Our customers pack shampoos, lotions and liquid foods for small brands, and fill them by hand from two-nozzle benches.
We want an inline filling machine with several nozzles, to build and sell at 60 a year.

1. Output: 1,800 bottles an hour at 500 ml.
2. Dose: any size from 250 to 900 ml, within 1% at 500 ml.
3. Products: from water-thin to 0.5 Pa s. Whatever touches them must suit food and cosmetics, and stand a rinse at 80 °C.
4. Bottles stand in our carriers, 130 long by 100 wide with half-round ends. Mouths are 140 to 250 mm above the conveyor. Necks are 28 mm outside, at least 18 mm inside. Changing bottle height must need no new parts.
5. Empty carriers must come back to the loader by themselves.
6. Product stock on the machine: at least 180 litres. The site's pump feeds it through a 32 mm bore hose and must be told when to run.
7. Room: 4.8 m long, 1.5 m deep, 2.6 m high, including the room to take out anything at the top. Conveyor surface 800 to 1,000 mm above the floor.
8. Dry mass up to 800 kg. When empty it must roll across a flat floor, then stand firm.
9. Supplies: one 230 V, 16 A circuit and air at 6 bar.
10. It is hosed down daily. Nozzles must not drip on bottles as these move. Dosing parts must come out with hand tools while the stock stays full.
11. Nobody may be able to reach a movement that can crush a hand.
12. Parts and labour: no more than €28,000 a machine.

The maker is a packaging machinery firm with sheet metal, welding, machining and panel wiring. Foundries, moulders, extruders, gear cutters, spinners, heat treaters, platers and the usual component suppliers are within a day's drive.

The designer's answer:

**How many nozzles**

A cycle has three parts. Comb, nozzle descent, valves and tray take about 2.2 s. I allow 4 s for filling 500 ml. Moving n carriers at 243 mm/s takes 130n/243 s.

- Four heads: 8.3 s, 1,730 an hour. Too few.
- Six heads: 9.4 s, 2,300 an hour.
- Eight heads: 2,750 an hour, for two more cylinders, valves and nozzles.

Six leaves a reserve for acceleration and switching. They divide into two banks of three, with the drive between them.

**Metering, drive and carrier return**

| Question | Option | At the brief's limits | Result |
|---|---|---|---|
| Metering | Timed flow | Flow shifts with viscosity, temperature and stock level | 1% is hard to hold |
| | A flow meter a head | Six meters; magnetic ones don't read oils | Costs too much |
| | Piston | Dose is bore times stroke; 1% of 500 ml is 1.8 mm | Chosen |
| Piston drive | A servo a head | Six drives, screws and cables | Strains the cost aim |
| | One servo, one crossbar | 5.1 kN in all | Chosen |
| Carrier return | Two straight belts | Two drives, two transfers | Loses |
| | Oval slat chain | One gearmotor, no transfer | Chosen |

**Bore, stroke and force**

I allow 3 bar for pushing thick product. At 125 ml/s and 0.5 Pa s, the ring gap in the nozzle tip (10 bore, 4 rod) alone takes about 1 bar, and a metre of 16 mm hose 0.4 bar.

A 60 mm bore has 2,827 mm² of area. Its 365 mm stroke sweeps 1,032 ml. Six pistons at 3 bar need 6 × 848 N = 5.1 kN. The 750 W servo, a 5:1 gearbox and a 25 x 10 ball screw give 2.39 × 5 × 0.97 × 0.9 × 2π / 0.01 = 6.5 kN at 100 mm/s. A 70 mm bore would need 6.9 kN, and a 50 mm bore a stroke of 458 mm for 900 ml.

The screw pulls in the middle and the cylinders push at 155, 310 and 465 mm to each side, so crossbar and cylinder plate each see 848 × 0.93 = 789 N m. Across its nut bore the aluminium crossbar has 50 x 50 mm left: 38 MPa. A 20 x 120 steel rib stiffens the cylinder plate. If it took the whole moment it would see 16 MPa.

**One blocked head**

The servo's torque is limited to its rating, so with all heads shut 6.5 kN makes 3.8 bar. With one shut, the whole force could fall on one piston: 23 bar, in a hose rated for 10. So a 2 mm shear pin joins each piston rod to its foot. It breaks at 2.5 to 3 kN, or about 9 to 11 bar, and the crossbar then slides up the standing rod. The upper end is just over the hose's rating, though the hose bursts only at 35 bar. That stays open: before release it needs a hose rated for at least 11 bar, or a weaker pin.

**Stacked heads that come out singly**

The hopper stands above the heads and feeds them by gravity. Below it come a tap, a rotary valve and a cylinder, joined by sanitary clamps. Shut taps let a head come out while the hopper is full. Two clamp bars with hand levers hold three cylinders each by a waist, and the cylinders leave to the rear. A seventh tap drains the hopper.

The PTFE piston is 0.6 mm smaller than its bore, because PTFE grows about 0.4 mm in the 80 °C rinse. Two O-rings do the sealing.

**Finding the neck, and not dripping on it**

Two gates hold six carriers, and a notched comb centres the necks. Comb and drip tray ride on one frame, clamped by hand on the nozzle lift's guide rods. It moves 150 mm, and the lift's lower stop moves with it, so the tips dive equally deep at every bottle height. With the tray 10 mm above the mouth, the 12 mm tips enter by about 39 mm.

Each nozzle is shut at its very end by a plug that opens outward. Air at 6 bar shuts it with 412 mm² × 0.6 = 247 N. The tray then slides under the raised tips. With the frame at its highest, 23 mm remain between tray and plugs.

**The oval**

Rails 105 mm apart guide the 100 mm carriers. The gearmotor's 70 N m at a 121.5 mm wheel radius pulls the chain with 576 N. The polyethylene tracks are cut into five lengths a side with 5 mm gaps, since they grow more than the steel. The left end slides out by 25 mm to tension the chain.

**Materials and processes at 60 a year**

No shape repays a mould or die, so every piece that isn't bought starts from sheet, plate, bar, tube or stock profile.

| Pieces | Material | Process | What it asks of the shape |
|---|---|---|---|
| Frame, basin, conveyor sides, cabinet | 304 | Saw, laser, fold, weld | Corner reliefs; threads in thicker plates |
| Hopper and lid | 316L | Laser, fold, weld | Sloping floor, folded-in rims |
| Valve bodies, cores, covers | 316L | Mill, turn | Seats bored in one chucking |
| Cylinders | 316L | Drawn tube, honed | Plain bore with a lead-in |
| Pistons; valve bushes | PTFE; PEEK | Turn | Round parts |
| Crossbar, cylinder plate, lift base and carriage | 6061-T6 | Mill | Seats cut in one set-up |
| Straight chain tracks | UHMW-PE | Extruded profile, sawn | One section for both lanes |
| Comb, tray sliders | Acetal | Rout, mill | Flat or block shapes |

**Bought in**

Servos, gearbox, gearmotor, ball screws and supports, bushes, slat chain, taps, clamps, air cylinders, valve actuators, sensors, tripods, castors, feet and switchgear.

**Order of assembly**

1. Side frames, with deck, cross beam, hopper cradle and cylinder plate between them.
2. Dosing screw, guides, crossbar and servo.
3. Cylinders, valves and taps, then the hopper.
4. Basin, cabinet, conveyor and gates.
5. Nozzle lift with comb, tray and nozzles.
6. Hood and screen box, then hoses and wiring, and last the door and rear guard.

**Check against the brief**

| Need | Verdict |
|---|---|
| 1. 1,800 an hour | 2,300 calculated; to be tested |
| 2. 250 to 900 ml | Met: 1,032 ml swept |
| 2. Within 1% | To be tested; each head's valve has its own solenoid, so its closing can be trimmed |
| 3. Up to 0.5 Pa s | To be tested |
| 3. Contact materials, 80 °C | 316L (valve cores hard-chromed), PTFE, PEEK, EPDM and silicone chosen; certificates, oily products on the EPDM rings and the rinse to be tested |
| 4. Mouths at 140 to 250 mm | Met: the tray sets from 140 to 290 mm, the comb's top from 119 to 269 |
| 4. Carriers and necks | Met: 105 mm lane, 12 mm tip |
| 5. Carriers return | The chain brings them round; their run through the bends is to be tested |
| 6. 180 litres, feed | Met: about 209 to the brim; 32 mm spigot; a level probe switches pilot air for the pump |
| 7. Room | Met without the guard for need 11, whose fit in the depth is to be checked: 4,334 x 1,348 x about 2,300 mm; drawing the level probe straight out needs 2,563, which leaves only 37, and it must come out before the lid is lifted |
| 7. Conveyor height | Met: 882 mm |
| 8. 800 kg | Estimated at 655 to 725 without guard; to be weighed with it |
| 8. Rolls, stands firm | Four 250 kg castors and four feet; to be tested. The two tripods' feet are screwed up first |
| 9. Supplies | Met by the wiring's design currents: 10.2 A for the three drives and 0.8 A for control make 11 A, to be measured; actuators sized for 6 bar |
| 10. Hosing, drips | To be tested |
| 10. Heads out, hopper full | Met, with keys and a screwdriver |
| 11. No reach to crushing movements | **Missed** |
| 12. €28,000 | Not costed; one dosing servo, one chain drive and no moulds or dies serve it |

Need 11 fails at the filling zone, which is open at the front while the nozzle lift can press with 1.4 kN, and at its motor's peak with 4.2 kN. Torque limits and throttled air don't cure that. It needs a fence or light curtain before sale; only 1,500 − 1,348 = 152 mm of depth is left for it, so its distance from the moving parts has to be worked out, and with a fence also the openings through which the bottles pass.

Other trade-offs:
- Without a stand the conveyor's left end would overhang its support by 1.2 m. So it has a tripod like the right end's, which adds 5 kg and some cost. Someone leaning on that end is the case to test. The tripod slides out with the end when the chain is tensioned, so its feet are screwed up for that too.
- The tips don't reach the bottle's bottom, so foaming products must be filled slowly. At 1,800 an hour 12 − 2.2 − 3.2 = 6.6 s are left for 500 ml. Whether shampoo stays in the bottle at that pace is open and to be tested; if it foams over, the tips and the lift's stroke must become longer.
- A sheared pin stops its head until a new one is driven in. If it shears in mid-stroke, the foot can come off the rod and then push on the rod's end with no pin between them. So the control stops the dosing servo at the sudden drop in torque, which is to be tested.

The model still lacks the guard for need 11.

design.py (build123d, millimetres) builds the pieces and their assembly, and ends with product, the parts list, where each made piece names the folder of its shop programs. Its other words: bodies: what moves as one, the first standing still; joins: how the copies of a body hold; joints: a tree, each at 0 in the pose drawn; stops: copies that meet at the end of a range; couples: gears, screws, belts and cables; order: each copy with the way it comes from, and how far; show: about six seconds of the product at work; carries: the load of its use; yearly: how many are made in a year; spec: the ratings, loads, sizes and flows of such a product; drives: what moves each axis; tools: tool points with their payload; harnesses: wires and cables with their ends, holds and runs, cut to length. Part 1 of 10:

FILE: design.py
"""Six-head inline piston filler with an oval conveyor.

x runs along the conveyor from the machine's middle, y = 0 is the columns' front face, z = 0 is the floor.
Each module below has its sizes, its pieces, and a fit_ function that places the copies in the order of assembly.
"""
import math
from contextlib import contextmanager
from types import SimpleNamespace

from build123d import *


# ======================================================================== features
X, Y, Z = Vector(1, 0, 0), Vector(0, 1, 0), Vector(0, 0, 1)
O = (0, 0, 0)
SIDES = (-1, 1)
CUT = Mode.SUBTRACT
CLEAR = {4: 4.5, 5: 5.5, 6: 6.6, 8: 9, 10: 11, 12: 13.5, 16: 18}  # clearance holes, ISO 273
COUNTERBORE = {5: 10, 6: 11}  # DIN 974
PITCH = {3: 0.5, 4: 0.7, 5: 0.8, 6: 1, 8: 1.25, 10: 1.5, 12: 1.75, 16: 2}  # coarse threads, ISO 261
G12, G34, G_PITCH = 20.96, 26.44, 1.814  # pipe threads G1/2 and G3/4, ISO 228
RELIEFS = {1.25: (2, 3), 1.5: (2.3, 4), 1.75: (2.6, 4.6)}  # for each pitch, how much thinner and how wide a thread's relief is, DIN 76
SLIDE = 0.03  # a reamed hole that slides on bright or ground bar is so much wider


def at(point, way=Z, x=None):
    """The place whose z axis points along way, and whose x axis along x."""
    return Plane(Vector(point), x_dir=x or (Y if abs(Vector(way).X) > 0.9 else X), z_dir=way).location


def xyz(v):
    return [round(a, 3) for a in v]


def square(a, b=None, z=0, x=0, y=0):
    """The corners of a pattern a by b about (x, y)."""
    return [(x + i * a / 2, y + j * (b or a) / 2, z) for i in SIDES for j in SIDES]


def circle(d, z=0, x=0, y=0, angles=(45, 135, 225, 315)):
    """The points of a bolt circle about (x, y)."""
    return [(x + d / 2 * math.cos(math.radians(a)), y + d / 2 * math.sin(math.radians(a)), z) for a in angles]


def on(place, points):
    """Points of a piece, as they lie when it is placed."""
    return [(place * Pos(*p)).position for p in points]


def outline(points):
    """A face through corners (u, v) or (u, v, radius)."""
    corners, ends = [Vector(p[0], p[1]) for p in points], []
    for k, (p, here) in enumerate(zip(points, corners)):
        if len(p) < 3 or not p[2]:
            ends.append([here])
            continue
        back, ahead = (corners[k - 1] - here).normalized(), (corners[(k + 1) % len(points)] - here).normalized()
        half = math.acos(back.dot(ahead)) / 2
        leg = p[2] / math.tan(half)
        ends.append([here + back * leg, here + (back + ahead).normalized() * (p[2] / math.sin(half) - p[2]), here + ahead * leg])
    edges = []
    for before, this in zip(ends[-1:] + ends, ends):
        if (this[0] - before[-1]).length > 1e-6:
            edges.append(Edge.make_line(before[-1], this[0]))
        if len(this) == 3:
            edges.append(Edge.make_three_point_arc(*this))
    return Face(Wire(edges))


def folded(line, t, r=None):
    """The section of a sheet that lies left of a line of corners, bent to the inside radius r, or a corner's own."""
    corners = [Vector(p[0], p[1]) for p in line]
    lefts = [Z.cross(b - a).normalized() for a, b in zip(corners, corners[1:])]
    near, far = [], []
    for p, here, a, b in zip(line, corners, lefts[:1] + lefts, lefts + lefts[-1:]):
        inner, turn = p[2] if len(p) > 2 else r or t, a.cross(b).Z
        radii = (0, 0) if abs(turn) < 1e-9 else (inner + t, inner) if turn > 0 else (inner, inner + t)
        there = here + (a + b) * (t / (1 + a.dot(b)))
        near.append((here.X, here.Y, radii[0]))
        far.append((there.X, there.Y, radii[1]))
    return near + far[::-1]


def rect(u0, u1, v0, v1, r=0):
    return [(u0, v0, r), (u1, v0, r), (u1, v1, r), (u0, v1, r)]


def prism(axis, points, a, b, mode=Mode.ADD):
    """An outline extruded from a to b along an axis. Its corners are (y, z) for X, (x, z) for Y and (x, y) for Z."""
    plane, way = {"X": (Plane.YZ, X), "Y": (Plane.XZ, Y), "Z": (Plane.XY, Z)}[axis]
    extrude(Pos(way * min(a, b)) * plane.location * outline(points), abs(b - a), dir=way, mode=mode)


def block(x0, x1, y0, y1, z0, z1, mode=Mode.ADD):
    prism("Z", rect(x0, x1, y0, y1), z0, z1, mode)


def turned(points, mode=Mode.ADD, place=Location()):
    """A profile of corners (radius, z), revolved about the z axis of a place."""
    revolve(place * Plane.XZ.location * outline(points), Axis.Z.located(place), mode=mode)


def boss(points, way, d, length, mode=Mode.ADD):
    """Round bosses that rise from the points along way."""
    with Locations(*[at(p, way) for p in points]):
        Cylinder(d / 2, length, align=(Align.CENTER, Align.CENTER, Align.MIN), mode=mode)


def drill(points, way, d, depth):
    """Holes that go in at the points along way; tapped holes are drawn at the thread's diameter."""
    boss(points, way, d, depth, CUT)


def stud(d, length, pitch=None, z=0):
    """Corners of a male thread on a shoulder at z, from its relief to its chamfered end; a negative length points down."""
    pitch, s = pitch or PITCH[d], math.copysign(1, length)
    root, wide = (d - RELIEFS[pitch][0]) / 2, s * RELIEFS[pitch][1]
    return [(root, z), (root, z + wide), (d / 2, z + wide), (d / 2, z + length - s * (d / 2 - root)), (root, z + length)]


def slot(u0, u1, v, d):
    """The outline of a slot d wide between two centres."""
    return rect(min(u0, u1) - d / 2, max(u0, u1) + d / 2, v - d / 2, v + d / 2, d / 2)


def hexagon(flats):
    return [p[:2] for p in circle(flats / math.cos(math.pi / 6), angles=range(0, 360, 60))]


def pan(w, h, depth, t, gap=0.4):
    """A sheet w by h on z = 0 with its four edges folded up, and open corners to be welded."""
    prism("Y", folded([(-w / 2, depth), (-w / 2, 0), (w / 2, 0), (w / 2, depth)], t), 2 * t + gap - h / 2, h / 2 - 2 * t - gap)
    prism("X", folded([(-h / 2, depth), (-h / 2, 0), (h / 2, 0), (h / 2, depth)], t), 2 * t + gap - w / 2, w / 2 - 2 * t - gap)
    for s in SIDES:  # above the corner reliefs the flanges widen until they nearly meet
        block(s * (w / 2 - t), s * w / 2, -h / 2, h / 2, 3 * t, depth)
        block(t + gap - w / 2, w / 2 - t - gap, s * (h / 2 - t), s * h / 2, 3 * t, depth)


def elbow(d, wall, first, radius, second):
    """A tube that rises from the origin to z = first, and turns to end at x = second."""
    corner, knee = Vector(radius, 0, first - radius), Vector(-1, 0, 1).normalized() * radius
    path = Wire([Edge.make_line(O, (0, 0, first - radius)), Edge.make_three_point_arc((0, 0, first - radius), corner + knee, (radius, 0, first)), Edge.make_line((radius, 0, first), (second, 0, first))])
    sweep(Face(Wire.make_circle(d / 2), [Wire.make_circle(d / 2 - wall)]), path)


def snap_arms(half, wall=3):
    """Four sprung barbs on a unit that goes toward -z into a square cut-out. wall: with its gasket."""
    for s in SIDES:
        for y in (-45, 45):
            block(s * (half - 4), s * half, y - 7, y + 7, -16, 0, CUT)
            prism("Y", [(s * (half + x), z) for x, z in ((-1.7, -17), (-0.5, -17), (-0.5, -8), (0.6, -wall), (-1.7, -wall))], y - 5, y + 5)


# ======================================================================== the lists that product is made from
SS, SS316, ALU, POM = "stainless steel 304", "stainless steel 316L", "aluminium 6061-T6", "acetal (POM)"
FINISHES = {SS: "stainless steel", SS316: "stainless steel", ALU: "aluminium", POM: "white plastic", "PTFE": "white plastic", "UHMW-PE": "white plastic", "hardened shaft steel": "chrome"}
PIECES, PLACES, BODIES, JOINS = {}, {}, {"frame": []}, []
JOINTS, STOPS, COUPLES, DRIVES, ORDER = [], [], [], [], []
BENCHES = [ORDER]  # the steps being written: the machine's, then those of the groups built aside


def made(material, *names, **more):
    for name in names:
        PIECES[name] = {"folder": name.lower().replace(" ", "_").replace("-", "_"), "material": material, "finish": FINISHES.get(material), **more}


def bought(name, sold_as, material, finish, grams, **more):
    PIECES[name] = {"bought": sold_as, "material": material, "finish": finish, "grams": grams, **more}


def threads(d, points, way, length, male=False, pitch=None):
    return [{"male": male, "d": d, "pitch": pitch or PITCH[d], "from": list(p), "to": list(Vector(p) + way * length)} for p in points]


def new_copy(name, place, body):
    PLACES.setdefault(name, []).append(place if isinstance(place, Location) else Pos(*place))
    copy = f"{name}-{len(PLACES[name])}"
    BODIES.setdefault(body, []).append(copy)
    return copy


def step(copies, way, travel, **how):
    BENCHES[-1].append({"put": copies, **({"from": [round(v, 6) for v in way], "travel": travel} if way else {}), **how})


def put(name, places, way=None, travel=60, body="frame", **joins):
    """One step: copies of a piece come from way. weld=copy, press=copy and so on join them. Gives the copy, or the copies of a list."""
    many = isinstance(places, list)
    copies = [new_copy(name, p, body) for p in (places if many else [places])]
    step(copies, way, travel)
    JOINS.extend([copy, other, kind] for kind, others in joins.items() for other in (others if isinstance(others, list) else [others]) for copy in copies)
    return copies if many else copies[0]


def put_unit(parts, place, way=None, travel=60, body="frame", **joins):
    """One step: the pieces of a bought unit, each a name or (name, body). The joins hold for the first."""
    copies = [new_copy(p, place, body) if isinstance(p, str) else new_copy(p[0], place, p[1]) for p in parts]
    step(copies, way, travel)
    JOINS.extend([copies[0], other, kind] for kind, other in joins.items())
    return copies


@contextmanager
def group(name, way=None, travel=100, **how):
    """What is put inside is built aside, and then comes as one: from way, or by a path or a turn."""
    BENCHES.append([])
    yield
    ORDER.append({"group": name, "steps": BENCHES.pop()})
    step(["@" + name], way, travel, **how)


def joint(name, kind, parent, point, axis, limits=None, **more):
    """A joint, which moves the body of its name."""
    JOINTS.append({"name": name, "type": kind, "on": parent, "moves": name, "at": list(point), "axis": list(axis), **({"range": list(limits)} if limits else {}), **more})


def drive(name, by, rated, peak, speed, **more):
    DRIVES.append({"joint": name, "by": list(by), "rated": rated, "peak": peak, "speed": speed, **more})


def copies(name, piece):
    return [place * piece for place in PLACES[name]]


# ======================================================================== fasteners and seals
SCREWS = {  # the standard, and for each thread the head's diameter and height and the key
    "Cap screw": ("ISO4762", {4: (7, 4, 3), 5: (8.5, 5, 4), 6: (10, 6, 5), 8: (13, 8, 6), 10: (16, 10, 8)}),
    "Button screw": ("ISO7380", {4: (7.6, 2.2, 2.5), 5: (9.5, 2.75, 3), 6: (10.5, 3.3, 4), 8: (14, 4.4, 5), 10: (17.5, 5.5, 6)}),
    "Set screw": ("ISO4026", {5: (5, 0, 2.5), 6: (6, 0, 3), 8: (8, 0, 4)}),
}
NUTS = {4: (7, 3.2), 5: (8, 4.7), 6: (10, 5.2), 8: (13, 6.8), 12: (18, 10.8), 16: (24, 14.8)}  # ISO 4032: across flats, height
WELD_NUT_FLATS, WELD_NUT_H, WELD_NUT_HOLE = 11, 5, 8  # DIN 929 M6

bought("Weld nut", "hexagon weld nut DIN 929 M6, A2", "stainless steel 304", "stainless steel", 3, threads=threads(6, [(0, 0, -1)], Z, WELD_NUT_H + 1))


def make_screw(kind, d, length):
    head, high, key = SCREWS[kind][1][d]
    with BuildPart() as screw:
        turned([(0, -length), (0.42 * d, -length), (d / 2, 0.08 * d - length), (d / 2, 0), (0, 0)])
        if kind == "Cap screw":
            boss([O], Z, head, high)
        if kind == "Button screw":
            with BuildSketch(Plane.XZ):
                with BuildLine():
                    Polyline((0.65 * key, high), (0, high), (0, 0), (head / 2, 0), (head / 2, 0.15 * high))
                    RadiusArc((0.65 * key, high), (head / 2, 0.15 * high), 0.55 * head)
                make_face()
            revolve(axis=Axis.Z)
        prism("Z", hexagon(key), high, 0.4 * high if high else -0.4 * d, CUT)
    return screw.part


def flat_nut(d, flats, high):
    with BuildPart() as nut:
        prism("Z", hexagon(flats), 0, high)
        drill([O], Z, d, high)
    return nut.part


def make_nut(d):
    return flat_nut(d, *NUTS[d])


def make_weld_nut():
    with BuildPart() as nut:
        prism("Z", hexagon(WELD_NUT_FLATS), 0, WELD_NUT_H)
        boss([O], -Z, WELD_NUT_HOLE - 0.1, 1)
        drill([(0, 0, -1)], Z, 6, WELD_NUT_H + 1)
    return nut.part


def threaded_rod(name, d, length):
    bought(name, f"threaded rod DIN 976 M{d} x {length}, A2", SS, "stainless steel", round(0.005 * d * d * length), threads=threads(d, [O], Z, length, True))


def make_pin(d, length):
    """A dowel or a threaded rod."""
    r, edge = d / 2, d / 10
    with BuildPart() as pin:
        turned([(0, 0), (r - edge, 0), (r, edge), (r, length - edge), (r - edge, length), (0, length)])
    return pin.part


def make_o_ring(bore, cord):
    with BuildPart() as ring:
        Torus((bore + cord) / 2, cord / 2)
    return ring.part


def fasteners(name, points, way, travel, body, then):
    """All in one step; or singly, where then(point) gives the further moves that lead each one into the open."""
    if not then:
        put(name, [at(p, way) for p in points], way, travel, body)
    for p in points if then else []:
        step([new_copy(name, at(p, way), body)], None, 0, path=[xyz(move) for move in (way * travel, *then(Vector(p)))])


def away_from(x, y):
    return lambda p: [(p.X - x, p.Y - y, 0)]


def screws(kind, d, length, points, way, body="frame", then=None):
    """Stainless screws whose heads bear at the points and look along way. On drives and moving pieces they are set with thread locker."""
    name = f"{kind} M{d}x{length}"
    PIECES[name] = {"bought": f"{SCREWS[kind][0]} M{d}x{length}", "finish": "stainless steel"}
    fasteners(name, points, way, length + 3, body, then)


def nuts(d, points, way, body="frame", travel=20, then=None):
    PIECES[f"Nut M{d}"] = {"bought": f"ISO4032 M{d}", "finish": "stainless steel"}
    fasteners(f"Nut M{d}", points, way, travel, body, then)


def o_ring(bore, cord, place, way, travel, body="frame"):
    PIECES[f"O-ring {bore}x{cord}"] = {"bought": f"ORING {bore}x{cord}", "material": "rubber EPDM"}
    return put(f"O-ring {bore}x{cord}", place, way, travel, body)


# ======================================================================== units as sold, at their catalogue sizes
def catalogue(**rows):
    """A table of sizes; gives one set of them for each column."""
    return [SimpleNamespace(**dict(zip(rows, column))) for column in zip(*rows.values())]


# low swivel castor, top plate 76 x 76, 70 x 30 nylon, 250 kg
CASTOR_D = 70  # wheel diameter
CASTOR_W = 30  # tread width
CASTOR_H = 91  # total height, floor to plate top
CASTOR_PL = 76  # plate length
CASTOR_PW = 76  # plate width
CASTOR_PT = 2  # plate thickness
CASTOR_HX = 60  # bolt holes apart, along the plate's length
CASTOR_HY = 60  # bolt holes apart, along its width
CASTOR_HOLE = 6.2  # bolt hole
CASTOR_OFF = 28  # axle behind the swivel axis
CASTOR_HUB = 35  # hub length, between the fork's legs
CASTOR_AXLE = 6  # axle bolt
CASTOR_T = 2  # fork sheet thickness
CASTOR_RACE = 50  # diameter of the swivel bearing
CASTOR_RH = 8  # height of the swivel bearing


def make_castor_plate():
    with BuildPart() as plate:
        with Locations((0, 0, -CASTOR_PT / 2)):
            Box(CASTOR_PL, CASTOR_PW, CASTOR_PT)
        fillet(plate.edges().filter_by(Axis.Z), 2.5 * CASTOR_PT)
        with GridLocations(CASTOR_HX, CASTOR_HY, 2, 2):
            Hole(CASTOR_HOLE / 2)
        with Locations((0, 0, -CASTOR_PT)):  # upper ball race
            Cone(0.36 * CASTOR_RACE, 0.46 * CASTOR_RACE, 0.45 * CASTOR_RH, rotation=(180, 0, 0), align=(Align.CENTER, Align.CENTER, Align.MIN))
        floor = CASTOR_PT + CASTOR_RH + CASTOR_T
        with Locations((0, 0, -(floor + CASTOR_PT) / 2 - 0.2)):  # king pin, riveted under the fork
            Cylinder(CASTOR_AXLE / 2 + 1, floor + 0.4 - CASTOR_PT)
        with Locations((0, 0, -floor - 0.2)):
            Cone(0.8 * CASTOR_AXLE + 1, 0.6 * CASTOR_AXLE, 0.3 * CASTOR_AXLE, rotation=(180, 0, 0), align=(Align.CENTER, Align.CENTER, Align.MIN))
        Cylinder(0.8 * CASTOR_AXLE, CASTOR_PT, mode=Mode.SUBTRACT)  # the pin's head lies sunk in the plate
    return plate.part


def make_castor_fork():
    top, axle = -CASTOR_PT - CASTOR_RH, CASTOR_D / 2 - CASTOR_H
    with BuildPart() as fork:
        with BuildSketch(Plane.YZ):  # bent sheet: a crown and two legs
            with Locations((0, top - CASTOR_H)):
                RectangleRounded(CASTOR_HUB + 2 * CASTOR_T, 2 * CASTOR_H, 2.5 * CASTOR_T)
                RectangleRounded(CASTOR_HUB, 2 * CASTOR_H - 2 * CASTOR_T, 1.5 * CASTOR_T, mode=Mode.SUBTRACT)
        extrude(amount=2 * CASTOR_D, both=True)
        with BuildSketch(Plane.XZ):  # outline from the side
            with Locations((-CASTOR_OFF, axle)):
                Circle(1.3 * CASTOR_AXLE)
            with Locations((0, top - CASTOR_RH / 2)):
                Rectangle(CASTOR_RACE, CASTOR_RH)
            make_hull()
        extrude(amount=CASTOR_D, both=True, mode=Mode.INTERSECT)
        with Locations((0, 0, top)):  # lower ball race
            Cone(CASTOR_RACE / 2, 0.46 * CASTOR_RACE, 0.5 * CASTOR_RH, align=(Align.CENTER, Align.CENTER, Align.MIN))
        with Locations((0, 0, top)):
            Cylinder(CASTOR_AXLE / 2 + 1.1, 3 * CASTOR_RH, mode=Mode.SUBTRACT)
        with Locations(Location((-CASTOR_OFF, 0, axle), (90, 0, 0))):
            Cylinder(CASTOR_AXLE / 2, CASTOR_HUB + 2 * CASTOR_T + 1.6 * CASTOR_AXLE)
        for side in (-1, 1):  # bolt head and nut
            with BuildSketch(Plane((-CASTOR_OFF, side * (CASTOR_HUB / 2 + CASTOR_T), axle), (1, 0, 0), (0, side, 0))):
                RegularPolygon(0.8 * CASTOR_AXLE, 6, major_radius=False)
            extrude(amount=0.65 * CASTOR_AXLE)
    return fork.part


def make_castor_wheel():
    with BuildPart() as wheel:
        with Locations(Location((-CASTOR_OFF, 0, CASTOR_D / 2 - CASTOR_H), (90, 0, 0))):
            Cylinder(CASTOR_D / 2, CASTOR_W)
        fillet(wheel.edges().filter_by(GeomType.CIRCLE), 0.16 * CASTOR_W)
        for side in (-1, 1):
            with Locations(Location((-CASTOR_OFF, side * CASTOR_W / 2, CASTOR_D / 2 - CASTOR_H), (90, 0, 0))):
                Cylinder(0.38 * CASTOR_D, 0.06 * CASTOR_W, mode=Mode.SUBTRACT)  # the rim lies in from the tread
                Cylinder(0.33 * CASTOR_D, 0.6 * CASTOR_W, mode=Mode.SUBTRACT)
        with Locations(Location((-CASTOR_OFF, 0, CASTOR_D / 2 - CASTOR_H), (90, 0, 0))):
            Cylinder(0.9 * CASTOR_AXLE + 2, CASTOR_HUB - 0.4)
            Cylinder(CASTOR_AXLE / 2 + 0.1, 2 * CASTOR_HUB, mode=Mode.SUBTRACT)
    return wheel.part


bought("Castor plate", "low swivel castor, top plate 76 x 76, 70 x 30 nylon, 250 kg", "zinc steel", "zinc steel", 150)
bought("Castor fork", "low swivel castor, top plate 76 x 76, 70 x 30 nylon, 250 kg", "zinc steel", "zinc steel", 220)
bought("Castor wheel", "low swivel castor, top plate 76 x 76, 70 x 30 nylon, 250 kg", "pa6", "black plastic", 120)

# AC servo motors with plain shaft and brake: 750 W and 400 W
DOSE_MOTOR, LIFT_MOTOR = catalogue(
    square=(80, 60),  # of the flange
    bolts=(90, 70),  # circle of four holes at 45 degrees
    hole=(6.6, 5.5),
    spigot=(70, 50),  # h7
    spigot_h=(3, 3),
    flange_t=(8, 7.5),
    shaft_d=(19, 14),  # h6, for a clamp hub
    shaft_l=(35, 30),  # from the flange's face
    tap=(6, 5),  # centre thread
    length=(150, 136),  # behind the flange's face
    encoder=(76, 56),  # width of its cover
)


def make_motor_housing(size):
    top = (Align.CENTER, Align.CENTER, Align.MAX)
    with BuildPart() as housing:
        Box(size.square, size.square, size.length - 0.3 * size.encoder, align=top)
        chamfer(housing.edges().filter_by(Axis.Z), 0.06 * size.square)
        with Locations((0, 0, -size.flange_t)):
            with PolarLocations(size.bolts / 2, 4, 45):
                Cylinder(size.hole, size.length, align=top, mode=Mode.SUBTRACT)  # room for the screws
                Box(size.square, 2 * size.hole, size.length, align=(Align.MIN, Align.CENTER, Align.MAX), mode=Mode.SUBTRACT)
        with Locations((0, 0, 0.3 * size.encoder - size.length)):
            Box(size.encoder, size.encoder, 0.3 * size.encoder, align=top)  # encoder cover
        with Locations((0, 0, size.spigot_h / 2)):
            Cylinder(size.spigot / 2, size.spigot_h)
        with PolarLocations(size.bolts / 2, 4, 45):
            Cylinder(size.hole / 2, 3 * size.flange_t, mode=Mode.SUBTRACT)
        with Locations((0, size.square / 2, -0.55 * size.length), (0, size.square / 2, 0.45 * size.encoder - size.length)):
            Box(0.3 * size.square, 0.3 * size.square, 0.2 * size.encoder)  # plug bases
        with Locations((0, 0, size.spigot_h)):
            Cylinder(size.shaft_d / 2 + 0.1, size.spigot_h + 0.8 * size.length, align=top, mode=Mode.SUBTRACT)
    return housing.part


def make_motor_shaft(size):
    with BuildPart() as shaft:
        with Locations((0, 0, size.shaft_l)):
            Cylinder(size.shaft_d / 2, size.shaft_l + 0.75 * size.length, align=(Align.CENTER, Align.CENTER, Align.MAX))
        chamfer(shaft.edges().group_by(Axis.Z)[-1], size.shaft_d * 0.04)
        with Locations((0, 0, size.shaft_l)):
            Cylinder(size.tap / 2, 4 * size.tap, mode=Mode.SUBTRACT)
    return shaft.part


bought("Dose motor housing", "AC servo motor with plain shaft and brake, flange 80, 750 W, 3000 rpm", "aluminium and steel", "black paint", 2506)
bought("Dose motor shaft", "AC servo motor with plain shaft and brake, flange 80, 750 W, 3000 rpm", "steel C45", "steel", 374, threads=threads(6, [(0, 0, 35)], -Z, 12, False, 1))
bought("Lift motor housing", "AC servo motor with plain shaft and brake, flange 60, 400 W, 3000 rpm", "aluminium and steel", "black paint", 1357)
bought("Lift motor shaft", "AC servo motor with plain shaft and brake, flange 60, 400 W, 3000 rpm", "steel C45", "steel", 203, threads=threads(5, [(0, 0, 30)], -Z, 10, False, 0.8))

# planetary gearbox with clamp hub, size 90, ratio 5, 130 N m
GEARBOX_SQ = 90  # output flange square
GEARBOX_BOLTS = 100  # output bolt circle, four holes at 45 degrees
GEARBOX_HOLE = 6.6  # clear hole
GEARBOX_N = 80  # output spigot g6
GEARBOX_T = 10  # spigot height
GEARBOX_LA = 8  # flange thickness
GEARBOX_D = 22  # output shaft j6
GEARBOX_E = 48  # shaft length from the flange's face
GEARBOX_F = 6  # key width
GEARBOX_TAP = 8  # centre thread
GEARBOX_LB = 97  # length behind the flange's face
GEARBOX_MSQ = 90  # motor plate square
GEARBOX_MB = 90  # motor's bolt circle
GEARBOX_MT = 6  # thread for the motor's screws
GEARBOX_MN = 70  # recess for the motor's spigot, G6
GEARBOX_MD = 19  # clamp bore for the motor's shaft
GEARBOX_ME = 42  # longest motor shaft


def make_gearbox_housing():
    top, low, plate = (Align.CENTER, Align.CENTER, Align.MAX), (Align.CENTER, Align.CENTER, Align.MIN), 2.5 * GEARBOX_MT + 6
    with BuildPart() as housing:
        Box(GEARBOX_SQ, GEARBOX_SQ, GEARBOX_LA, align=top)
        with Locations((0, 0, -GEARBOX_LB)):
            Box(GEARBOX_MSQ, GEARBOX_MSQ, plate, align=low)
        chamfer(housing.edges().filter_by(Axis.Z), 0.05 * GEARBOX_SQ)
        Cylinder(GEARBOX_BOLTS / 2 - GEARBOX_HOLE, GEARBOX_LB, align=top)  # ring gear's case
        Cylinder(GEARBOX_N / 2, GEARBOX_T, align=low)
        with PolarLocations(GEARBOX_BOLTS / 2, 4, 45):
            Cylinder(GEARBOX_HOLE / 2, 2 * GEARBOX_LA, mode=Mode.SUBTRACT)
        with Locations((0, 0, -GEARBOX_LB)):
            Cylinder(GEARBOX_MN / 2, 2 * 7, mode=Mode.SUBTRACT)  # recess for the motor's spigot
            Cylinder(GEARBOX_MD * 0.85 + 1, GEARBOX_ME + 1, align=low, mode=Mode.SUBTRACT)
            with PolarLocations(GEARBOX_MB / 2, 4, 45):
                Cylinder(GEARBOX_MT / 2, 2 * GEARBOX_MT, align=low, mode=Mode.SUBTRACT)
        with Locations((0, 0, GEARBOX_T)):
            Cylinder(GEARBOX_D / 2 + 0.1, GEARBOX_T + 0.3 * GEARBOX_SQ, align=top, mode=Mode.SUBTRACT)
        drill([O], -Z, 15, GEARBOX_LB)
    return housing.part


def make_gearbox_shaft():
    with BuildPart() as shaft:
        with Locations((0, 0, GEARBOX_E)):
            Cylinder(GEARBOX_D / 2, GEARBOX_E + 0.28 * GEARBOX_SQ, align=(Align.CENTER, Align.CENTER, Align.MAX))
        chamfer(shaft.edges().group_by(Axis.Z)[-1], GEARBOX_D * 0.04)
        with Locations((0, GEARBOX_D / 2 + 0.35 * GEARBOX_F, (GEARBOX_E + GEARBOX_T) / 2 + 1)):
            Box(GEARBOX_F, GEARBOX_D / 2, 0.75 * (GEARBOX_E - GEARBOX_T), align=(Align.CENTER, Align.MAX, Align.CENTER))  # key
        with Locations((0, 0, GEARBOX_E)):
            Cylinder(GEARBOX_TAP / 2, 4 * GEARBOX_TAP, mode=Mode.SUBTRACT)
    return shaft.part


def make_gearbox_hub():
    with BuildPart() as hub:
        with Locations((0, 0, 8 - GEARBOX_LB)):
            Cylinder(GEARBOX_MD * 0.85 + 0.7, GEARBOX_ME - 7.3, align=(Align.CENTER, Align.CENTER, Align.MIN))
            Cylinder(GEARBOX_MD / 2, GEARBOX_ME - 9, align=(Align.CENTER, Align.CENTER, Align.MIN), mode=Mode.SUBTRACT)
        boss([(0, 0, GEARBOX_ME - GEARBOX_LB)], Z, 14, GEARBOX_LB - GEARBOX_ME - 0.28 * GEARBOX_SQ - 0.5)  # sun pinion
    return hub.part


bought("Gearbox housing", "planetary gearbox with clamp hub, size 90, ratio 5, 130 N m", "steel and aluminium", "grey paint", 2886, threads=threads(6, [(31.82, 31.82, -97), (-31.82, 31.82, -97), (-31.82, -31.82, -97), (31.82, -31.82, -97)], Z, 12, False, 1))
bought("Gearbox shaft", "planetary gearbox with clamp hub, size 90, ratio 5, 130 N m", "alloy steel 42CrMo4", "steel", 290, threads=threads(8, [(0, 0, 48)], -Z, 16, False, 1.25))
bought("Gearbox hub", "planetary gearbox with clamp hub, size 90, ratio 5, 130 N m", "steel", "steel", 222)

# ball screws with nuts: 25 x 10 and 20 x 5
DOSE_BALL, LIFT_BALL = catalogue(
    d=(25, 20),
    length=(525, 700),  # of the ball thread
    nut_d=(40, 36),  # g6
    nut_l=(85, 51),
    flange_d=(62, 58),
    flange_t=(12, 10),
    flats=(48, 44),  # of the flange, which face along y
    bolts=(51, 47),  # bolt circle
    hole=(6.6, 6.6),
    oil=(6, 6),  # thread for the grease nipple
    nut_z=(432, 453),  # where the nut's flange bears
    journal=(20, 15),  # h6, for the fixed bearing
    journal_l=(68, 46),  # with the lock nut's thread
    thread_l=(15, 12),
    thread_pitch=(1, 1),
    drive_d=(17, 12),  # h7, for the coupling
    drive_l=(25, 20),
    tail_d=(20, 15),  # h6
    tail_l=(19, 13),
    groove_z=(14, 9),  # from the tail's shoulder to the circlip's groove
    groove_d=(19, 14.3),
    groove_w=(1.3, 1.1),
    tail_tap=(0, 16),  # depth of an M6 thread in the tail's end
)
NUT_ANGLES = (0, 45, 135, 180, 225, 315)  # where the holes of a nut's flange lie


def make_ball_screw(size):
    low = (Align.CENTER, Align.CENTER, Align.MIN)
    with BuildPart() as screw:
        Cylinder(size.d / 2, size.length, align=low)  # the ball thread, at its major diameter
        chamfer(screw.edges().filter_by(GeomType.CIRCLE), 0.05 * size.d)
        with Locations((0, 0, -size.journal_l)):
            Cylinder(size.journal / 2, size.journal_l, align=low)
        with Locations((0, 0, -size.journal_l - size.drive_l)):
            Cylinder(size.drive_d / 2, size.drive_l, align=low)
        with Locations((0, 0, size.length)):
            Cylinder(size.tail_d / 2, size.tail_l, align=low)
        ends = screw.edges().filter_by(GeomType.CIRCLE).sort_by(Axis.Z)
        chamfer([ends[0], ends[-1]], 0.5)
        with BuildSketch(Plane.XY.offset(size.length + size.groove_z)):  # circlip groove
            Circle(size.tail_d / 2 + 1)
            Circle(size.groove_d / 2, mode=Mode.SUBTRACT)
        extrude(amount=size.groove_w, mode=Mode.SUBTRACT)
        with BuildSketch(Plane.XY.offset(size.thread_l - size.journal_l)):  # run-out of the lock nut's thread
            Circle(size.journal / 2 + 1)
            Circle(size.journal / 2 - 0.7 * size.thread_pitch, mode=Mode.SUBTRACT)
        extrude(amount=1.5 * size.thread_pitch, mode=Mode.SUBTRACT)
        if size.tail_tap:
            drill([(0, 0, size.length + size.tail_l)], -Z, 6, size.tail_tap)
    return screw.part


def make_ball_nut(size):
    low = (Align.CENTER, Align.CENTER, Align.MIN)
    with BuildPart() as nut:
        with Locations((0, 0, size.nut_z - size.flange_t)):
            Cylinder(size.flange_d / 2, size.flange_t, align=low)
            Box(size.flange_d, size.flats, size.flange_t, align=low, mode=Mode.INTERSECT)
        with Locations(*[(size.bolts / 2 * math.cos(math.radians(a)), size.bolts / 2 * math.sin(math.radians(a)), size.nut_z) for a in NUT_ANGLES]):
            Hole(size.hole / 2)
        with Locations((0, 0, size.nut_z)):
            Cylinder(size.nut_d / 2, size.nut_l - size.flange_t, align=low)
        chamfer(nut.edges().filter_by(GeomType.CIRCLE).sort_by(Axis.Z)[-1], 0.8)
        with Locations((0, 0, size.nut_z)):
            Hole(size.d / 2 + 0.2)
        with Locations((0, 0, size.nut_z - size.flange_t), (0, 0, size.nut_z + size.nut_l - size.flange_t)):  # seats of the wipers
            Cylinder(size.d / 2 + 0.25 * (size.nut_d - size.d), 2, mode=Mode.SUBTRACT)
        with Locations(Location((0, -size.flats / 2, size.nut_z - size.flange_t / 2), (90, 0, 0))):
            Cylinder(size.oil / 2, size.flats - size.d - 2, mode=Mode.SUBTRACT)
    return nut.part


bought("Dose ball screw", "ball screw and nut 25 x 10, thread 525 long", "bearing steel", "bright steel", 2150, threads=threads(20, [(0, 0, -DOSE_BALL.journal_l)], Z, DOSE_BALL.thread_l, True, 1))
DOSE_NIPPLE_AT = (0, -DOSE_BALL.flats / 2, DOSE_BALL.nut_z - DOSE_BALL.flange_t / 2)
bought("Dose ball nut", "ball screw and nut 25 x 10, thread 525 long", "bearing steel", "grey steel", 572, threads=threads(6, [DOSE_NIPPLE_AT], Y, 9))
bought("Lift ball screw", "ball screw and nut 20 x 5, thread 700 long", "bearing steel", "bright steel", 1700, threads=threads(15, [(0, 0, -LIFT_BALL.journal_l)], Z, LIFT_BALL.thread_l, True, 1)
       + threads(6, [(0, 0, LIFT_BALL.length + LIFT_BALL.tail_l)], -Z, LIFT_BALL.tail_tap))
LIFT_NIPPLE_AT = (0, -LIFT_BALL.flats / 2, LIFT_BALL.nut_z - LIFT_BALL.flange_t / 2)
bought("Lift ball nut", "ball screw and nut 20 x 5, thread 700 long", "bearing steel", "grey steel", 338, threads=threads(6, [LIFT_NIPPLE_AT], Y, 9))

# fixed screw supports with paired angular-contact bearings: FK20 and FK15
DOSE_SUPPORT, LIFT_SUPPORT = catalogue(
    bore=(20, 15),
    square=(68, 52),  # of the flange
    flange_d=(85, 63),
    length=(52, 32),
    bolts=(70, 50),  # bolt circle
    hole=(6.6, 5.5),
    pilot=(57, 40),  # g6
    pilot_l=(30, 17),
    flange_t=(22, 15),
    inner_l=(56, 36),  # inner rings and collars
)


def make_support_housing(size):
    top = (Align.CENTER, Align.CENTER, Align.MAX)
    with BuildPart() as housing:
        with Locations((0, 0, -2 - size.pilot_l)):
            Cylinder(size.flange_d / 2, size.flange_t, align=top)
            Box(size.square, size.square, size.flange_t, align=top, mode=Mode.INTERSECT)
            with PolarLocations(size.bolts / 2, 4, 45):
                Cylinder(size.hole / 2, 3 * size.flange_t, mode=Mode.SUBTRACT)
        with Locations((0, 0, -2)):
            Cylinder(size.pilot / 2, size.pilot_l, align=top)
        Cylinder(0.7 * size.bore + 1.55, 4 * size.length, mode=Mode.SUBTRACT)
    return housing.part


def make_support_inner(size):
    with BuildPart() as inner:
        Cylinder(0.7 * size.bore + 1.5, size.inner_l, align=(Align.CENTER, Align.CENTER, Align.MAX))  # collars and inner rings
        Cylinder(size.bore / 2, 3 * size.inner_l, mode=Mode.SUBTRACT)
    return inner.part


bought("Dose support housing", "fixed screw support FK20, flange 85, pilot 57", "steel C45", "blackened steel", 641)
bought("Dose support inner", "fixed screw support FK20, flange 85, pilot 57", "bearing steel", "ground steel", 123)
bought("Lift support housing", "fixed screw support FK15, flange 63, pilot 40", "steel C45", "blackened steel", 228)
bought("Lift support inner", "fixed screw support FK15, flange 63, pilot 40", "bearing steel", "ground steel", 37)

# free screw support FF20, flange 85, pilot 57
TAIL_SUPPORT_BORE = 20  # journal
TAIL_SUPPORT_W = 68  # the flange's square
TAIL_SUPPORT_H = 85  # the flange's diameter
TAIL_SUPPORT_L = 20  # housing length
TAIL_SUPPORT_PX = 70  # bolt circle
TAIL_SUPPORT_HOLE = 6.6  # screw hole
TAIL_SUPPORT_PILOT = 57  # pilot diameter, g6
TAIL_SUPPORT_SEAT = 9  # length of the pilot
TAIL_SUPPORT_OD = 47  # bearing's outside diameter
TAIL_SUPPORT_B = 14  # bearing's width


def make_tail_support_housing():
    low = (Align.CENTER, Align.CENTER, Align.MIN)
    with BuildPart() as housing:
        with Locations((0, 0, TAIL_SUPPORT_SEAT - TAIL_SUPPORT_L / 2)):
            Cylinder(TAIL_SUPPORT_H / 2, TAIL_SUPPORT_L - TAIL_SUPPORT_SEAT, align=low)
            Box(TAIL_SUPPORT_W, TAIL_SUPPORT_W, TAIL_SUPPORT_L, align=low, mode=Mode.INTERSECT)
        with PolarLocations(TAIL_SUPPORT_PX / 2, 4, 45):
            Cylinder(TAIL_SUPPORT_HOLE / 2, 3 * TAIL_SUPPORT_L, mode=Mode.SUBTRACT)
        with Locations((0, 0, -TAIL_SUPPORT_L / 2)):
            Cylinder(TAIL_SUPPORT_PILOT / 2, TAIL_SUPPORT_SEAT, align=low)
        Cylinder(TAIL_SUPPORT_OD / 2 + 0.03, 3 * TAIL_SUPPORT_L, mode=Mode.SUBTRACT)
    return housing.part


def make_tail_support_bearing():
    with BuildPart() as bearing:
        Cylinder(TAIL_SUPPORT_OD / 2, TAIL_SUPPORT_B)
        chamfer(bearing.edges(), 0.4)
        with Locations((0, 0, TAIL_SUPPORT_B / 2), (0, 0, -TAIL_SUPPORT_B / 2)):  # the shields
            Torus((TAIL_SUPPORT_OD + TAIL_SUPPORT_BORE) / 4, 0.08 * (TAIL_SUPPORT_OD - TAIL_SUPPORT_BORE), mode=Mode.SUBTRACT)
        Cylinder(TAIL_SUPPORT_BORE / 2, 2 * TAIL_SUPPORT_B, mode=Mode.SUBTRACT)
    return bearing.part


bought("Tail support housing", "free screw support FF20, flange 85, pilot 57", "steel C45", "blackened steel", 220)
bought("Tail support bearing", "free screw support FF20, flange 85, pilot 57", "bearing steel", "ground steel", 109)

# precision lock nuts with radial screws: M20 x 1 and M15 x 1
DOSE_LOCK, LIFT_LOCK = catalogue(
    thread=(20, 15),
    d=(32, 25),
    face=(27, 21),  # diameter of the pressing face
    width=(10, 8),
    slot_w=(4, 3),
    slot_deep=(2, 2),
    grub=(5, 4),  # the locking screws' thread
)


def make_screw_lock_nut(size):
    with BuildPart() as nut:
        Cylinder(size.d / 2, size.width, align=(Align.CENTER, Align.CENTER, Align.MIN))
        chamfer(nut.edges().group_by(Axis.Z)[0], (size.d - size.face) / 2)
        Cylinder(size.thread / 2, 3 * size.width, mode=Mode.SUBTRACT)
        with PolarLocations(size.d / 2, 3, 60):
            Box(2 * size.slot_deep, size.slot_w, 3 * size.width, mode=Mode.SUBTRACT)
        with Locations(*[Rot(0, 0, 120 * k) * Pos(size.d / 2, 0, 0.58 * size.width) * Rot(0, 90, 0) for k in range(3)]):
            Cylinder(size.grub / 2, 2, mode=Mode.SUBTRACT)  # locking screws, a little sunk
            Cylinder(size.grub / 4, 4, mode=Mode.SUBTRACT)
    return nut.part


bought("Dose lock nut", "precision lock nut M20 x 1, 32 x 10, radial screws", "alloy steel 42CrMo4", "blackened steel", 36, threads=threads(20, [(0, 0, 0)], Z, 10, False, 1))
bought("Lift lock nut", "precision lock nut M15 x 1, 25 x 8, radial screws", "alloy steel 42CrMo4", "blackened steel", 19, threads=threads(15, [(0, 0, 0)], Z, 8, False, 1))

# linear ball bush 25 x 40 x 59, flanged, 980 N
BALL_SHAFT = 25  # shaft diameter (h6, hardened)
BALL_D = 40  # outer diameter
BALL_L = 59  # length
BALL_FLANGE = 62  # flange diameter
BALL_FT = 8  # flange thickness
BALL_PCD = 51  # flange holes' circle
BALL_HOLE = 5.5  # flange hole
BALL_HEAD = 9  # counterbore diameter
BALL_SINK = 5.1  # counterbore depth
LONG_BUSH_L = 112  # the double type, with its flange in the middle
LONG_BUSH_END = (LONG_BUSH_L - BALL_FT) / 2


def make_linear_bush(length, behind=0):
    """Origin: the flange's seat. behind: how far the sleeve stands out behind the flange."""
    start = -BALL_FT - behind
    with BuildPart() as bush:
        boss([(0, 0, start)], Z, BALL_D, length)
        chamfer(bush.edges().filter_by(GeomType.CIRCLE), BALL_D * 0.02)
        boss([O], -Z, BALL_FLANGE, BALL_FT)
        for d, depth in ((BALL_HOLE, BALL_FT), (BALL_HEAD, BALL_SINK)):
            drill(circle(BALL_PCD, -BALL_FT), Z, d, depth)
        for z, way in ((start, Z), (start + length, -Z)):  # the end seals lie a little inside the sleeve
            drill([(0, 0, z)], way, BALL_D * 0.6 + BALL_SHAFT * 0.4, BALL_D * 0.03)
        drill([(0, 0, start)], Z, BALL_SHAFT + 0.04, length)
    return bush.part


bought("Ball bush", "double linear ball bush 25 x 40 x 112, centre flange, 1560 N", "bearing steel", "ground steel", 540)

# compact air cylinder 25, ISO 21287
COMPACT_E = 39.5  # body, both ways
COMPACT_BASE = 39  # body length, less the stroke
COMPACT_TG = 26  # fixing holes apart, both ways
COMPACT_RT = 5  # thread in both ends of the fixing holes
COMPACT_THRU = 4.2  # fixing hole between the threads, for a long screw one size smaller
COMPACT_ROD = 10  # rod diameter
COMPACT_AF = 9  # across the rod's flats
COMPACT_WH = 6  # rod's shoulder before the body, rod in
COMPACT_KD = 6  # rod's thread
COMPACT_DEEP = 12  # depth of the rod's inside thread
COMPACT_EE = 5  # air ports M5
COMPACT_PL = 6  # ports from the body's ends
COMPACT_SEAT = 9  # centring hole in the rear face, 2 deep


def make_compact_body(stroke):
    length = COMPACT_BASE + stroke
    cap, half = 2 * COMPACT_PL, COMPACT_E / 2
    corners = [(x, y) for x in (-COMPACT_TG / 2, COMPACT_TG / 2) for y in (-COMPACT_TG / 2, COMPACT_TG / 2)]
    low, high = (Align.CENTER, Align.CENTER, Align.MIN), (Align.CENTER, Align.CENTER, Align.MAX)
    with BuildPart() as body:
        for z, side, height in ((0, COMPACT_E, cap), (cap, COMPACT_E - 0.6, length - 2 * cap), (length - cap, COMPACT_E, cap)):  # cap, barrel, cap
            with BuildSketch(Plane.XY.offset(z)):
                RectangleRounded(side, side, 0.1 * COMPACT_E)
            extrude(amount=height)
        with BuildSketch(Plane.XY.offset(cap)):  # T-grooves for sensors, on three sides of the barrel
            with Locations((half - 1, 0), (1 - half, 0)):
                Rectangle(3, 5.2)
            with Locations((half - 3.4, 0), (3.4 - half, 0)):
                Rectangle(2.2, 6.4)
            with Locations((0, half - 1)):
                Rectangle(5.2, 3)
            with Locations((0, half - 3.4)):
                Rectangle(6.4, 2.2)
        extrude(amount=length - 2 * cap, mode=Mode.SUBTRACT)
        with Locations(*[(x, y, 0) for x, y in corners]):
            Cylinder(COMPACT_THRU / 2, length, align=low, mode=Mode.SUBTRACT)
            Cylinder(COMPACT_RT / 2, 2 * COMPACT_RT, align=low, mode=Mode.SUBTRACT)
        with Locations(*[(x, y, length) for x, y in corners]):
            Cylinder(COMPACT_RT / 2, 2 * COMPACT_RT, align=high, mode=Mode.SUBTRACT)
        with Locations(*[Location((0, -half, z), (90, 0, 0)) for z in (COMPACT_PL, length - COMPACT_PL)]):
            Cylinder(COMPACT_EE / 2, 4.5, align=high, mode=Mode.SUBTRACT)  # air ports
        Cylinder(COMPACT_SEAT / 2, 2, align=low, mode=Mode.SUBTRACT)
        with Locations((0, 0, length)):
            Cylinder(COMPACT_ROD / 2 + 0.1, length - cap, align=high, mode=Mode.SUBTRACT)
            Cylinder(COMPACT_ROD / 2 + 2, 1, align=high, mode=Mode.SUBTRACT)  # the rod seal's seat
    return body.part


def make_compact_rod(stroke):
    length = COMPACT_BASE + stroke
    top = length + COMPACT_WH
    low, high = (Align.CENTER, Align.CENTER, Align.MIN), (Align.CENTER, Align.CENTER, Align.MAX)
    with BuildPart() as rod:
        with Locations((0, 0, top)):
            Cylinder(COMPACT_ROD / 2, top - 2 * COMPACT_PL - 0.5, align=high)
        chamfer(rod.faces().sort_by(Axis.Z)[-1].edges(), 0.5)
        with Locations((COMPACT_AF / 2 + 5, 0, top), (-COMPACT_AF / 2 - 5, 0, top)):
            Box(10, COMPACT_ROD, COMPACT_WH - 1, align=high, mode=Mode.SUBTRACT)  # flats for a spanner
        with Locations((0, 0, top)):
            Cylinder(COMPACT_KD / 2, COMPACT_DEEP, align=high, mode=Mode.SUBTRACT)
    return rod.part


def compact_cylinder(name, stroke):
    sold_as, length = f"compact air cylinder 25 x {stroke}, inside thread M6", COMPACT_BASE + stroke
    ports = threads(5, [(0, -COMPACT_E / 2, z) for z in (COMPACT_PL, length - COMPACT_PL)], Y, 4.5)
    bought(f"{name} body", sold_as, "aluminium", "aluminium", 126 + 3 * stroke, threads=threads(5, square(COMPACT_TG), Z, 10) + threads(5, square(COMPACT_TG, z=length), -Z, 10) + ports)
    bought(f"{name} rod", sold_as, "stainless steel", "stainless steel", 18 + 0.6 * stroke, threads=threads(6, [(0, 0, length + COMPACT_WH)], -Z, COMPACT_DEEP))


# adjustable clamping lever M10 x 80, lever 78 mm, stainless stud
LOCKING_L = 78  # lever length, from the axis to the tip
LOCKING_D = 10  # thread diameter
LOCKING_STUD, LOCATOR_STUD = 80, 60  # stud lengths below the seat
LOCKING_HUB = 22  # hub diameter
LOCKING_COLLAR = 16  # diameter of the insert's seat
LOCKING_SEAT = 8  # height of the insert below the hub
LOCKING_HH = 31  # height of the hub's top over the seat
LOCKING_H = 47  # height of the lever's tip over the seat


def make_locking_lever(length):
    low = Align.CENTER, Align.CENTER, Align.MIN
    with BuildPart() as lever:
        # the arm: ovals from the hub up to the tip
        for x, z, w, h in [(0, 0.7 * LOCKING_HH, 0.62, 0.5), (0.3 * LOCKING_L, 0.86 * LOCKING_HH, 0.54, 0.42), (0.65 * LOCKING_L, LOCKING_H - 0.42 * LOCKING_HUB, 0.64, 0.44), (LOCKING_L, LOCKING_H - 0.2 * LOCKING_HUB, 0.68, 0.4)]:
            with BuildSketch(Plane((x, 0, z), x_dir=(0, 1, 0), z_dir=(1, 0, 0))):
                Ellipse(w * LOCKING_HUB / 2, h * LOCKING_HUB / 2)
        loft()
        fillet(lever.edges().group_by(Axis.X)[-1], 0.1 * LOCKING_HUB)
        with Locations((0, 0, LOCKING_SEAT)):
            Cone(LOCKING_HUB / 2, 0.44 * LOCKING_HUB, LOCKING_HH - LOCKING_SEAT, align=low)
        fillet(lever.edges().filter_by(GeomType.CIRCLE).group_by(Axis.Z)[-1], 0.08 * LOCKING_HUB)
        drill([(0, 0, 0.88 * LOCKING_HH)], Z, LOCKING_HUB / 2, LOCKING_HH)
        boss([(0, 0, 0.88 * LOCKING_HH)], Z, 0.46 * LOCKING_HUB, 0.1 * LOCKING_HH)  # screw that holds the lever
        r = LOCKING_D / 2
        turned([(0, -length), (r - 1, -length), (r, 1 - length), (r, 0), (LOCKING_COLLAR / 2, 0), (LOCKING_COLLAR / 2, LOCKING_SEAT), (0, LOCKING_SEAT)])
    return lever.part


bought("Locking lever", "adjustable clamping lever M10 x 80, lever 78 mm, stainless stud", SS, "black powder coat", 166, threads=threads(LOCKING_D, [O], -Z, LOCKING_STUD, True))
bought("Locator lever", "adjustable clamping lever M10 x 60, lever 78 mm, stainless stud", SS, "black powder coat", 154, threads=threads(LOCKING_D, [O], -Z, LOCATOR_STUD, True))

# star knobs with a stud, DIN 6336
STAR, LARGE_STAR = catalogue(
    d=(32, 40),  # over the lobes
    h=(21, 26),
    hub_d=(12, 14),
    hub_h=(10, 13),  # to the lobes' underside
    thread=(6, 8),
    pitch=(1, 1.25),
    stud=(25, 20),  # length below the hub
)


def make_star_knob(size):
    with BuildPart() as knob:
        with BuildSketch(Plane.XY.offset(size.hub_h)) as star:
            Circle(size.d / 2)
            with PolarLocations(size.d * 0.56, 7):
                Circle(size.d * 0.15, mode=Mode.SUBTRACT)
            fillet(star.vertices(), size.d * 0.06)
        extrude(amount=size.h - size.hub_h)
        with Locations((0, 0, size.h - size.d * 0.9)):
            Sphere(size.d * 0.9, mode=Mode.INTERSECT)  # domed top
        fillet(knob.faces().sort_by(Axis.Z)[-1].edges(), size.d * 0.03)
        Cylinder(size.hub_d / 2, size.hub_h, align=(Align.CENTER, Align.CENTER, Align.MIN))
        Cylinder(size.thread / 2, size.stud, align=(Align.CENTER, Align.CENTER, Align.MAX))
        chamfer(knob.edges().sort_by(Axis.Z)[0], size.pitch * 0.6)
    return knob.part


bought("Star knob", "star knob 32 on a steel stud M6x25, DIN 6336", "zinc steel", "black plastic", 18, threads=threads(STAR.thread, [O], -Z, STAR.stud, True))
bought("Large star knob", "star knob 40 on a steel stud M8x20, DIN 6336", "zinc steel", "black plastic", 30, threads=threads(LARGE_STAR.thread, [O], -Z, LARGE_STAR.stud, True))

# circlips DIN 471 and 472: for each shaft or bore the groove's diameter and width, the ring's thickness and width, its lugs' height and the gap between them
CIRCLIPS = {20: (19, 1.3, 1.2, 2.6, 4, 3.6), 25: (23.9, 1.3, 1.2, 3, 4.4, 4.2), 47: (49.5, 1.85, 1.75, 4.4, 6.4, 7.3)}


def make_circlip(d):
    groove, _, t, wide, lug, gap = CIRCLIPS[d]
    r, out = groove / 2, 1 if groove < d else -1  # it sits on the groove's floor, and stands out from a shaft or in from a bore
    across = gap / 2 + 0.45 * lug
    with BuildPart() as ring:
        with BuildSketch():
            for centre, radius, mode in zip(((0, 0.2 * wide * out), (0, 0))[::out], (r + 0.8 * wide * out, r)[::out], (Mode.ADD, CUT)):  # it thins toward its lugs
                with Locations(centre):
                    Circle(radius, mode=mode)
            with Locations(*[(s * across, -math.sqrt((r + 0.55 * lug * out) ** 2 - across**2)) for s in SIDES]):
                Circle(lug / 2)
                Circle(0.22 * lug, mode=CUT)  # for the pliers
            Rectangle(gap, groove, align=(Align.CENTER, Align.MAX), mode=CUT)
        extrude(amount=t)
    return ring.part


def circlip_groove(d, z):
    """Under the face at z."""
    groove, wide = CIRCLIPS[d][:2]
    turned(rect(groove / 2, d - groove / 2, z - wide, z), CUT)

bought("Circlip ring", "shaft circlip DIN 471 25 x 1.2, groove 23.9 x 1.3", "spring steel", "blackened spring steel", 1.8)
bought("Tail circlip", "shaft circlip DIN 471 20 x 1.2, groove 19 x 1.3", "spring steel", "blackened spring steel", 1.3)
bought("Bore circlip", "bore circlip DIN 472 47 x 1.75, groove 49.5 x 1.85", "spring steel", "blackened spring steel", 7.5)

# spring lock washer M8, DIN 127 B
LOCK_WASHER_BORE, LOCK_WASHER_D, LOCK_WASHER_T = 8.1, 14.8, 2


def make_lock_washer():
    with BuildPart() as washer:
        turned(rect(LOCK_WASHER_BORE / 2, LOCK_WASHER_D / 2, 0, LOCK_WASHER_T))
        block(0, LOCK_WASHER_D, -0.4, 0.4, 0, LOCK_WASHER_T, CUT)
    return washer.part


bought("Lock washer", "spring lock washer M8, DIN 127 B, 8.1 x 14.8 x 2", "stainless steel", "stainless steel", 1.9)

# stainless cone-head grease nipple DIN 71412 B, M6 x 1: its head leans 45 degrees toward +x
NIPPLE_D, NIPPLE_DEEP, NIPPLE_AF, NIPPLE_BODY, NIPPLE_KNEE, NIPPLE_NECK = 6, 5.5, 9, 12, 8, 7


def make_grease_nipple():
    r = NIPPLE_D / 2
    with BuildPart() as nipple:
        turned([(0, -NIPPLE_DEEP), (r - 0.6, -NIPPLE_DEEP), (r, 0.6 - NIPPLE_DEEP), (r, 0), (0, 0)])
        prism("Z", [(y, x) for x, y in hexagon(NIPPLE_AF)], 0, NIPPLE_BODY)
        turned([(0, -NIPPLE_NECK), (r, -NIPPLE_NECK), (r, 0), (2.45, 1.4), (2.45, 2.8), (3.25, 3.8), (3.25, 4.9), (1.6, 7.5), (0, 7.5)], place=at((0, 0, NIPPLE_KNEE), X + Z, Y) * Pos(0, 0, NIPPLE_NECK))
        drill([(0, 0, -NIPPLE_DEEP)], Z, 2.5, NIPPLE_DEEP + NIPPLE_KNEE)
    return nipple.part


bought("Grease nipple", "stainless cone-head grease nipple DIN 71412 B M6 x 1, angled 45 degrees", "stainless steel", "stainless steel", 8, threads=threads(NIPPLE_D, [O], -Z, NIPPLE_DEEP, True))

# touch screen 7 inch with four clips, for a cut-out of 197 x 141, 24 V 6 W
TOUCH_W = 214  # front frame, width
TOUCH_H = 158  # front frame, height
TOUCH_CW = 197  # cut-out, width
TOUCH_CH = 141  # cut-out, height
TOUCH_FRONT = 6  # frame's height over the panel
TOUCH_BACK = 39  # depth behind the panel's front face
TOUCH_VW = 154  # screen, width
TOUCH_VH = 86  # screen, height
TOUCH_SOCKETS = [(s * 33, 0.5 - TOUCH_CH / 2, -0.6 * TOUCH_BACK) for s in SIDES]  # network and supply, in its underside


def make_touch_housing():
    with BuildPart() as housing:
        Box(TOUCH_W, TOUCH_H, TOUCH_FRONT, align=(Align.CENTER, Align.CENTER, Align.MIN))
        fillet(housing.edges().filter_by(Axis.Z), 4)
        Box(TOUCH_CW - 1, TOUCH_CH - 1, TOUCH_BACK, align=(Align.CENTER, Align.CENTER, Align.MAX))
        with Locations((0, 0, TOUCH_FRONT)):
            Box(TOUCH_VW, TOUCH_VH, 1.5, align=(Align.CENTER, Align.CENTER, Align.MAX), mode=Mode.SUBTRACT)
        with Locations(TOUCH_SOCKETS[0]):
            Box(12, 26, 7, mode=Mode.SUBTRACT)  # RJ45
        drill([Vector(TOUCH_SOCKETS[1]) + s * 2.5 * X for s in SIDES], Y, 3, 8)
        with Locations(*square(TOUCH_CW - 1, 90, -17)):
            Box(8, 8, 4, mode=Mode.SUBTRACT)  # slots for the clips
    return housing.part


def make_touch_screen():
    with BuildPart() as screen:
        with Locations((0, 0, TOUCH_FRONT - 1.5)):
            Box(TOUCH_VW - 0.2, TOUCH_VH - 0.2, 1.2, align=(Align.CENTER, Align.CENTER, Align.MIN))
    return screen.part


bought("Touch housing", "touch screen 7 inch with four clips, for a cut-out of 197 x 141, 24 V 6 W", "pc-abs v0", "dark grey plastic", 747)
bought("Touch screen", "touch screen 7 inch with four clips, for a cut-out of 197 x 141, 24 V 6 W", "glass", "#b9b7d6 plastic", 53)

# emergency stop button 22 mm, 40 mm head, twist release, 2 NC
EMERGENCY_D = 22  # threaded body in the hole
EMERGENCY_COLLAR = 29.5  # collar diameter
EMERGENCY_COLLAR_H = 11  # collar height
EMERGENCY_HEAD = 40  # mushroom head diameter
EMERGENCY_HEAD_H = 19  # head height
EMERGENCY_RISE = 39  # head's top above the panel, without a key
EMERGENCY_TRAVEL = 5  # travel to the latch
EMERGENCY_PANEL = 2  # panel thickness that it is drawn for
EMERGENCY_MAX_PANEL = 5  # thickest panel
EMERGENCY_NUT = 29  # fixing ring diameter
EMERGENCY_NUT_H = 6  # fixing ring height
EMERGENCY_DEEP = 47  # depth behind the panel's front, without solder tabs
EMERGENCY_BLOCK_W = 10  # width of one contact block
EMERGENCY_BLOCK_L = 38  # length of the contact blocks
EMERGENCY_BLOCKS = 2  # contact blocks side by side
EMERGENCY_SCREW = 5.5  # head of a terminal screw, turned from behind


def make_emergency_body():
    with BuildPart() as body:
        Cylinder(EMERGENCY_COLLAR / 2, EMERGENCY_COLLAR_H, align=(Align.CENTER, Align.CENTER, Align.MIN))
        fillet(body.edges().group_by(Axis.Z)[-1], 1.2)
        Cylinder(EMERGENCY_D / 2, EMERGENCY_MAX_PANEL + EMERGENCY_NUT_H + 2, rotation=(180, 0, 0), align=(Align.CENTER, Align.CENTER, Align.MIN))
        with Locations((0, 0, EMERGENCY_COLLAR_H)):
            Cylinder(0.41 * EMERGENCY_D + 0.15, 2 * EMERGENCY_TRAVEL + 2, mode=Mode.SUBTRACT)  # the head's stem slides here
    return body.part
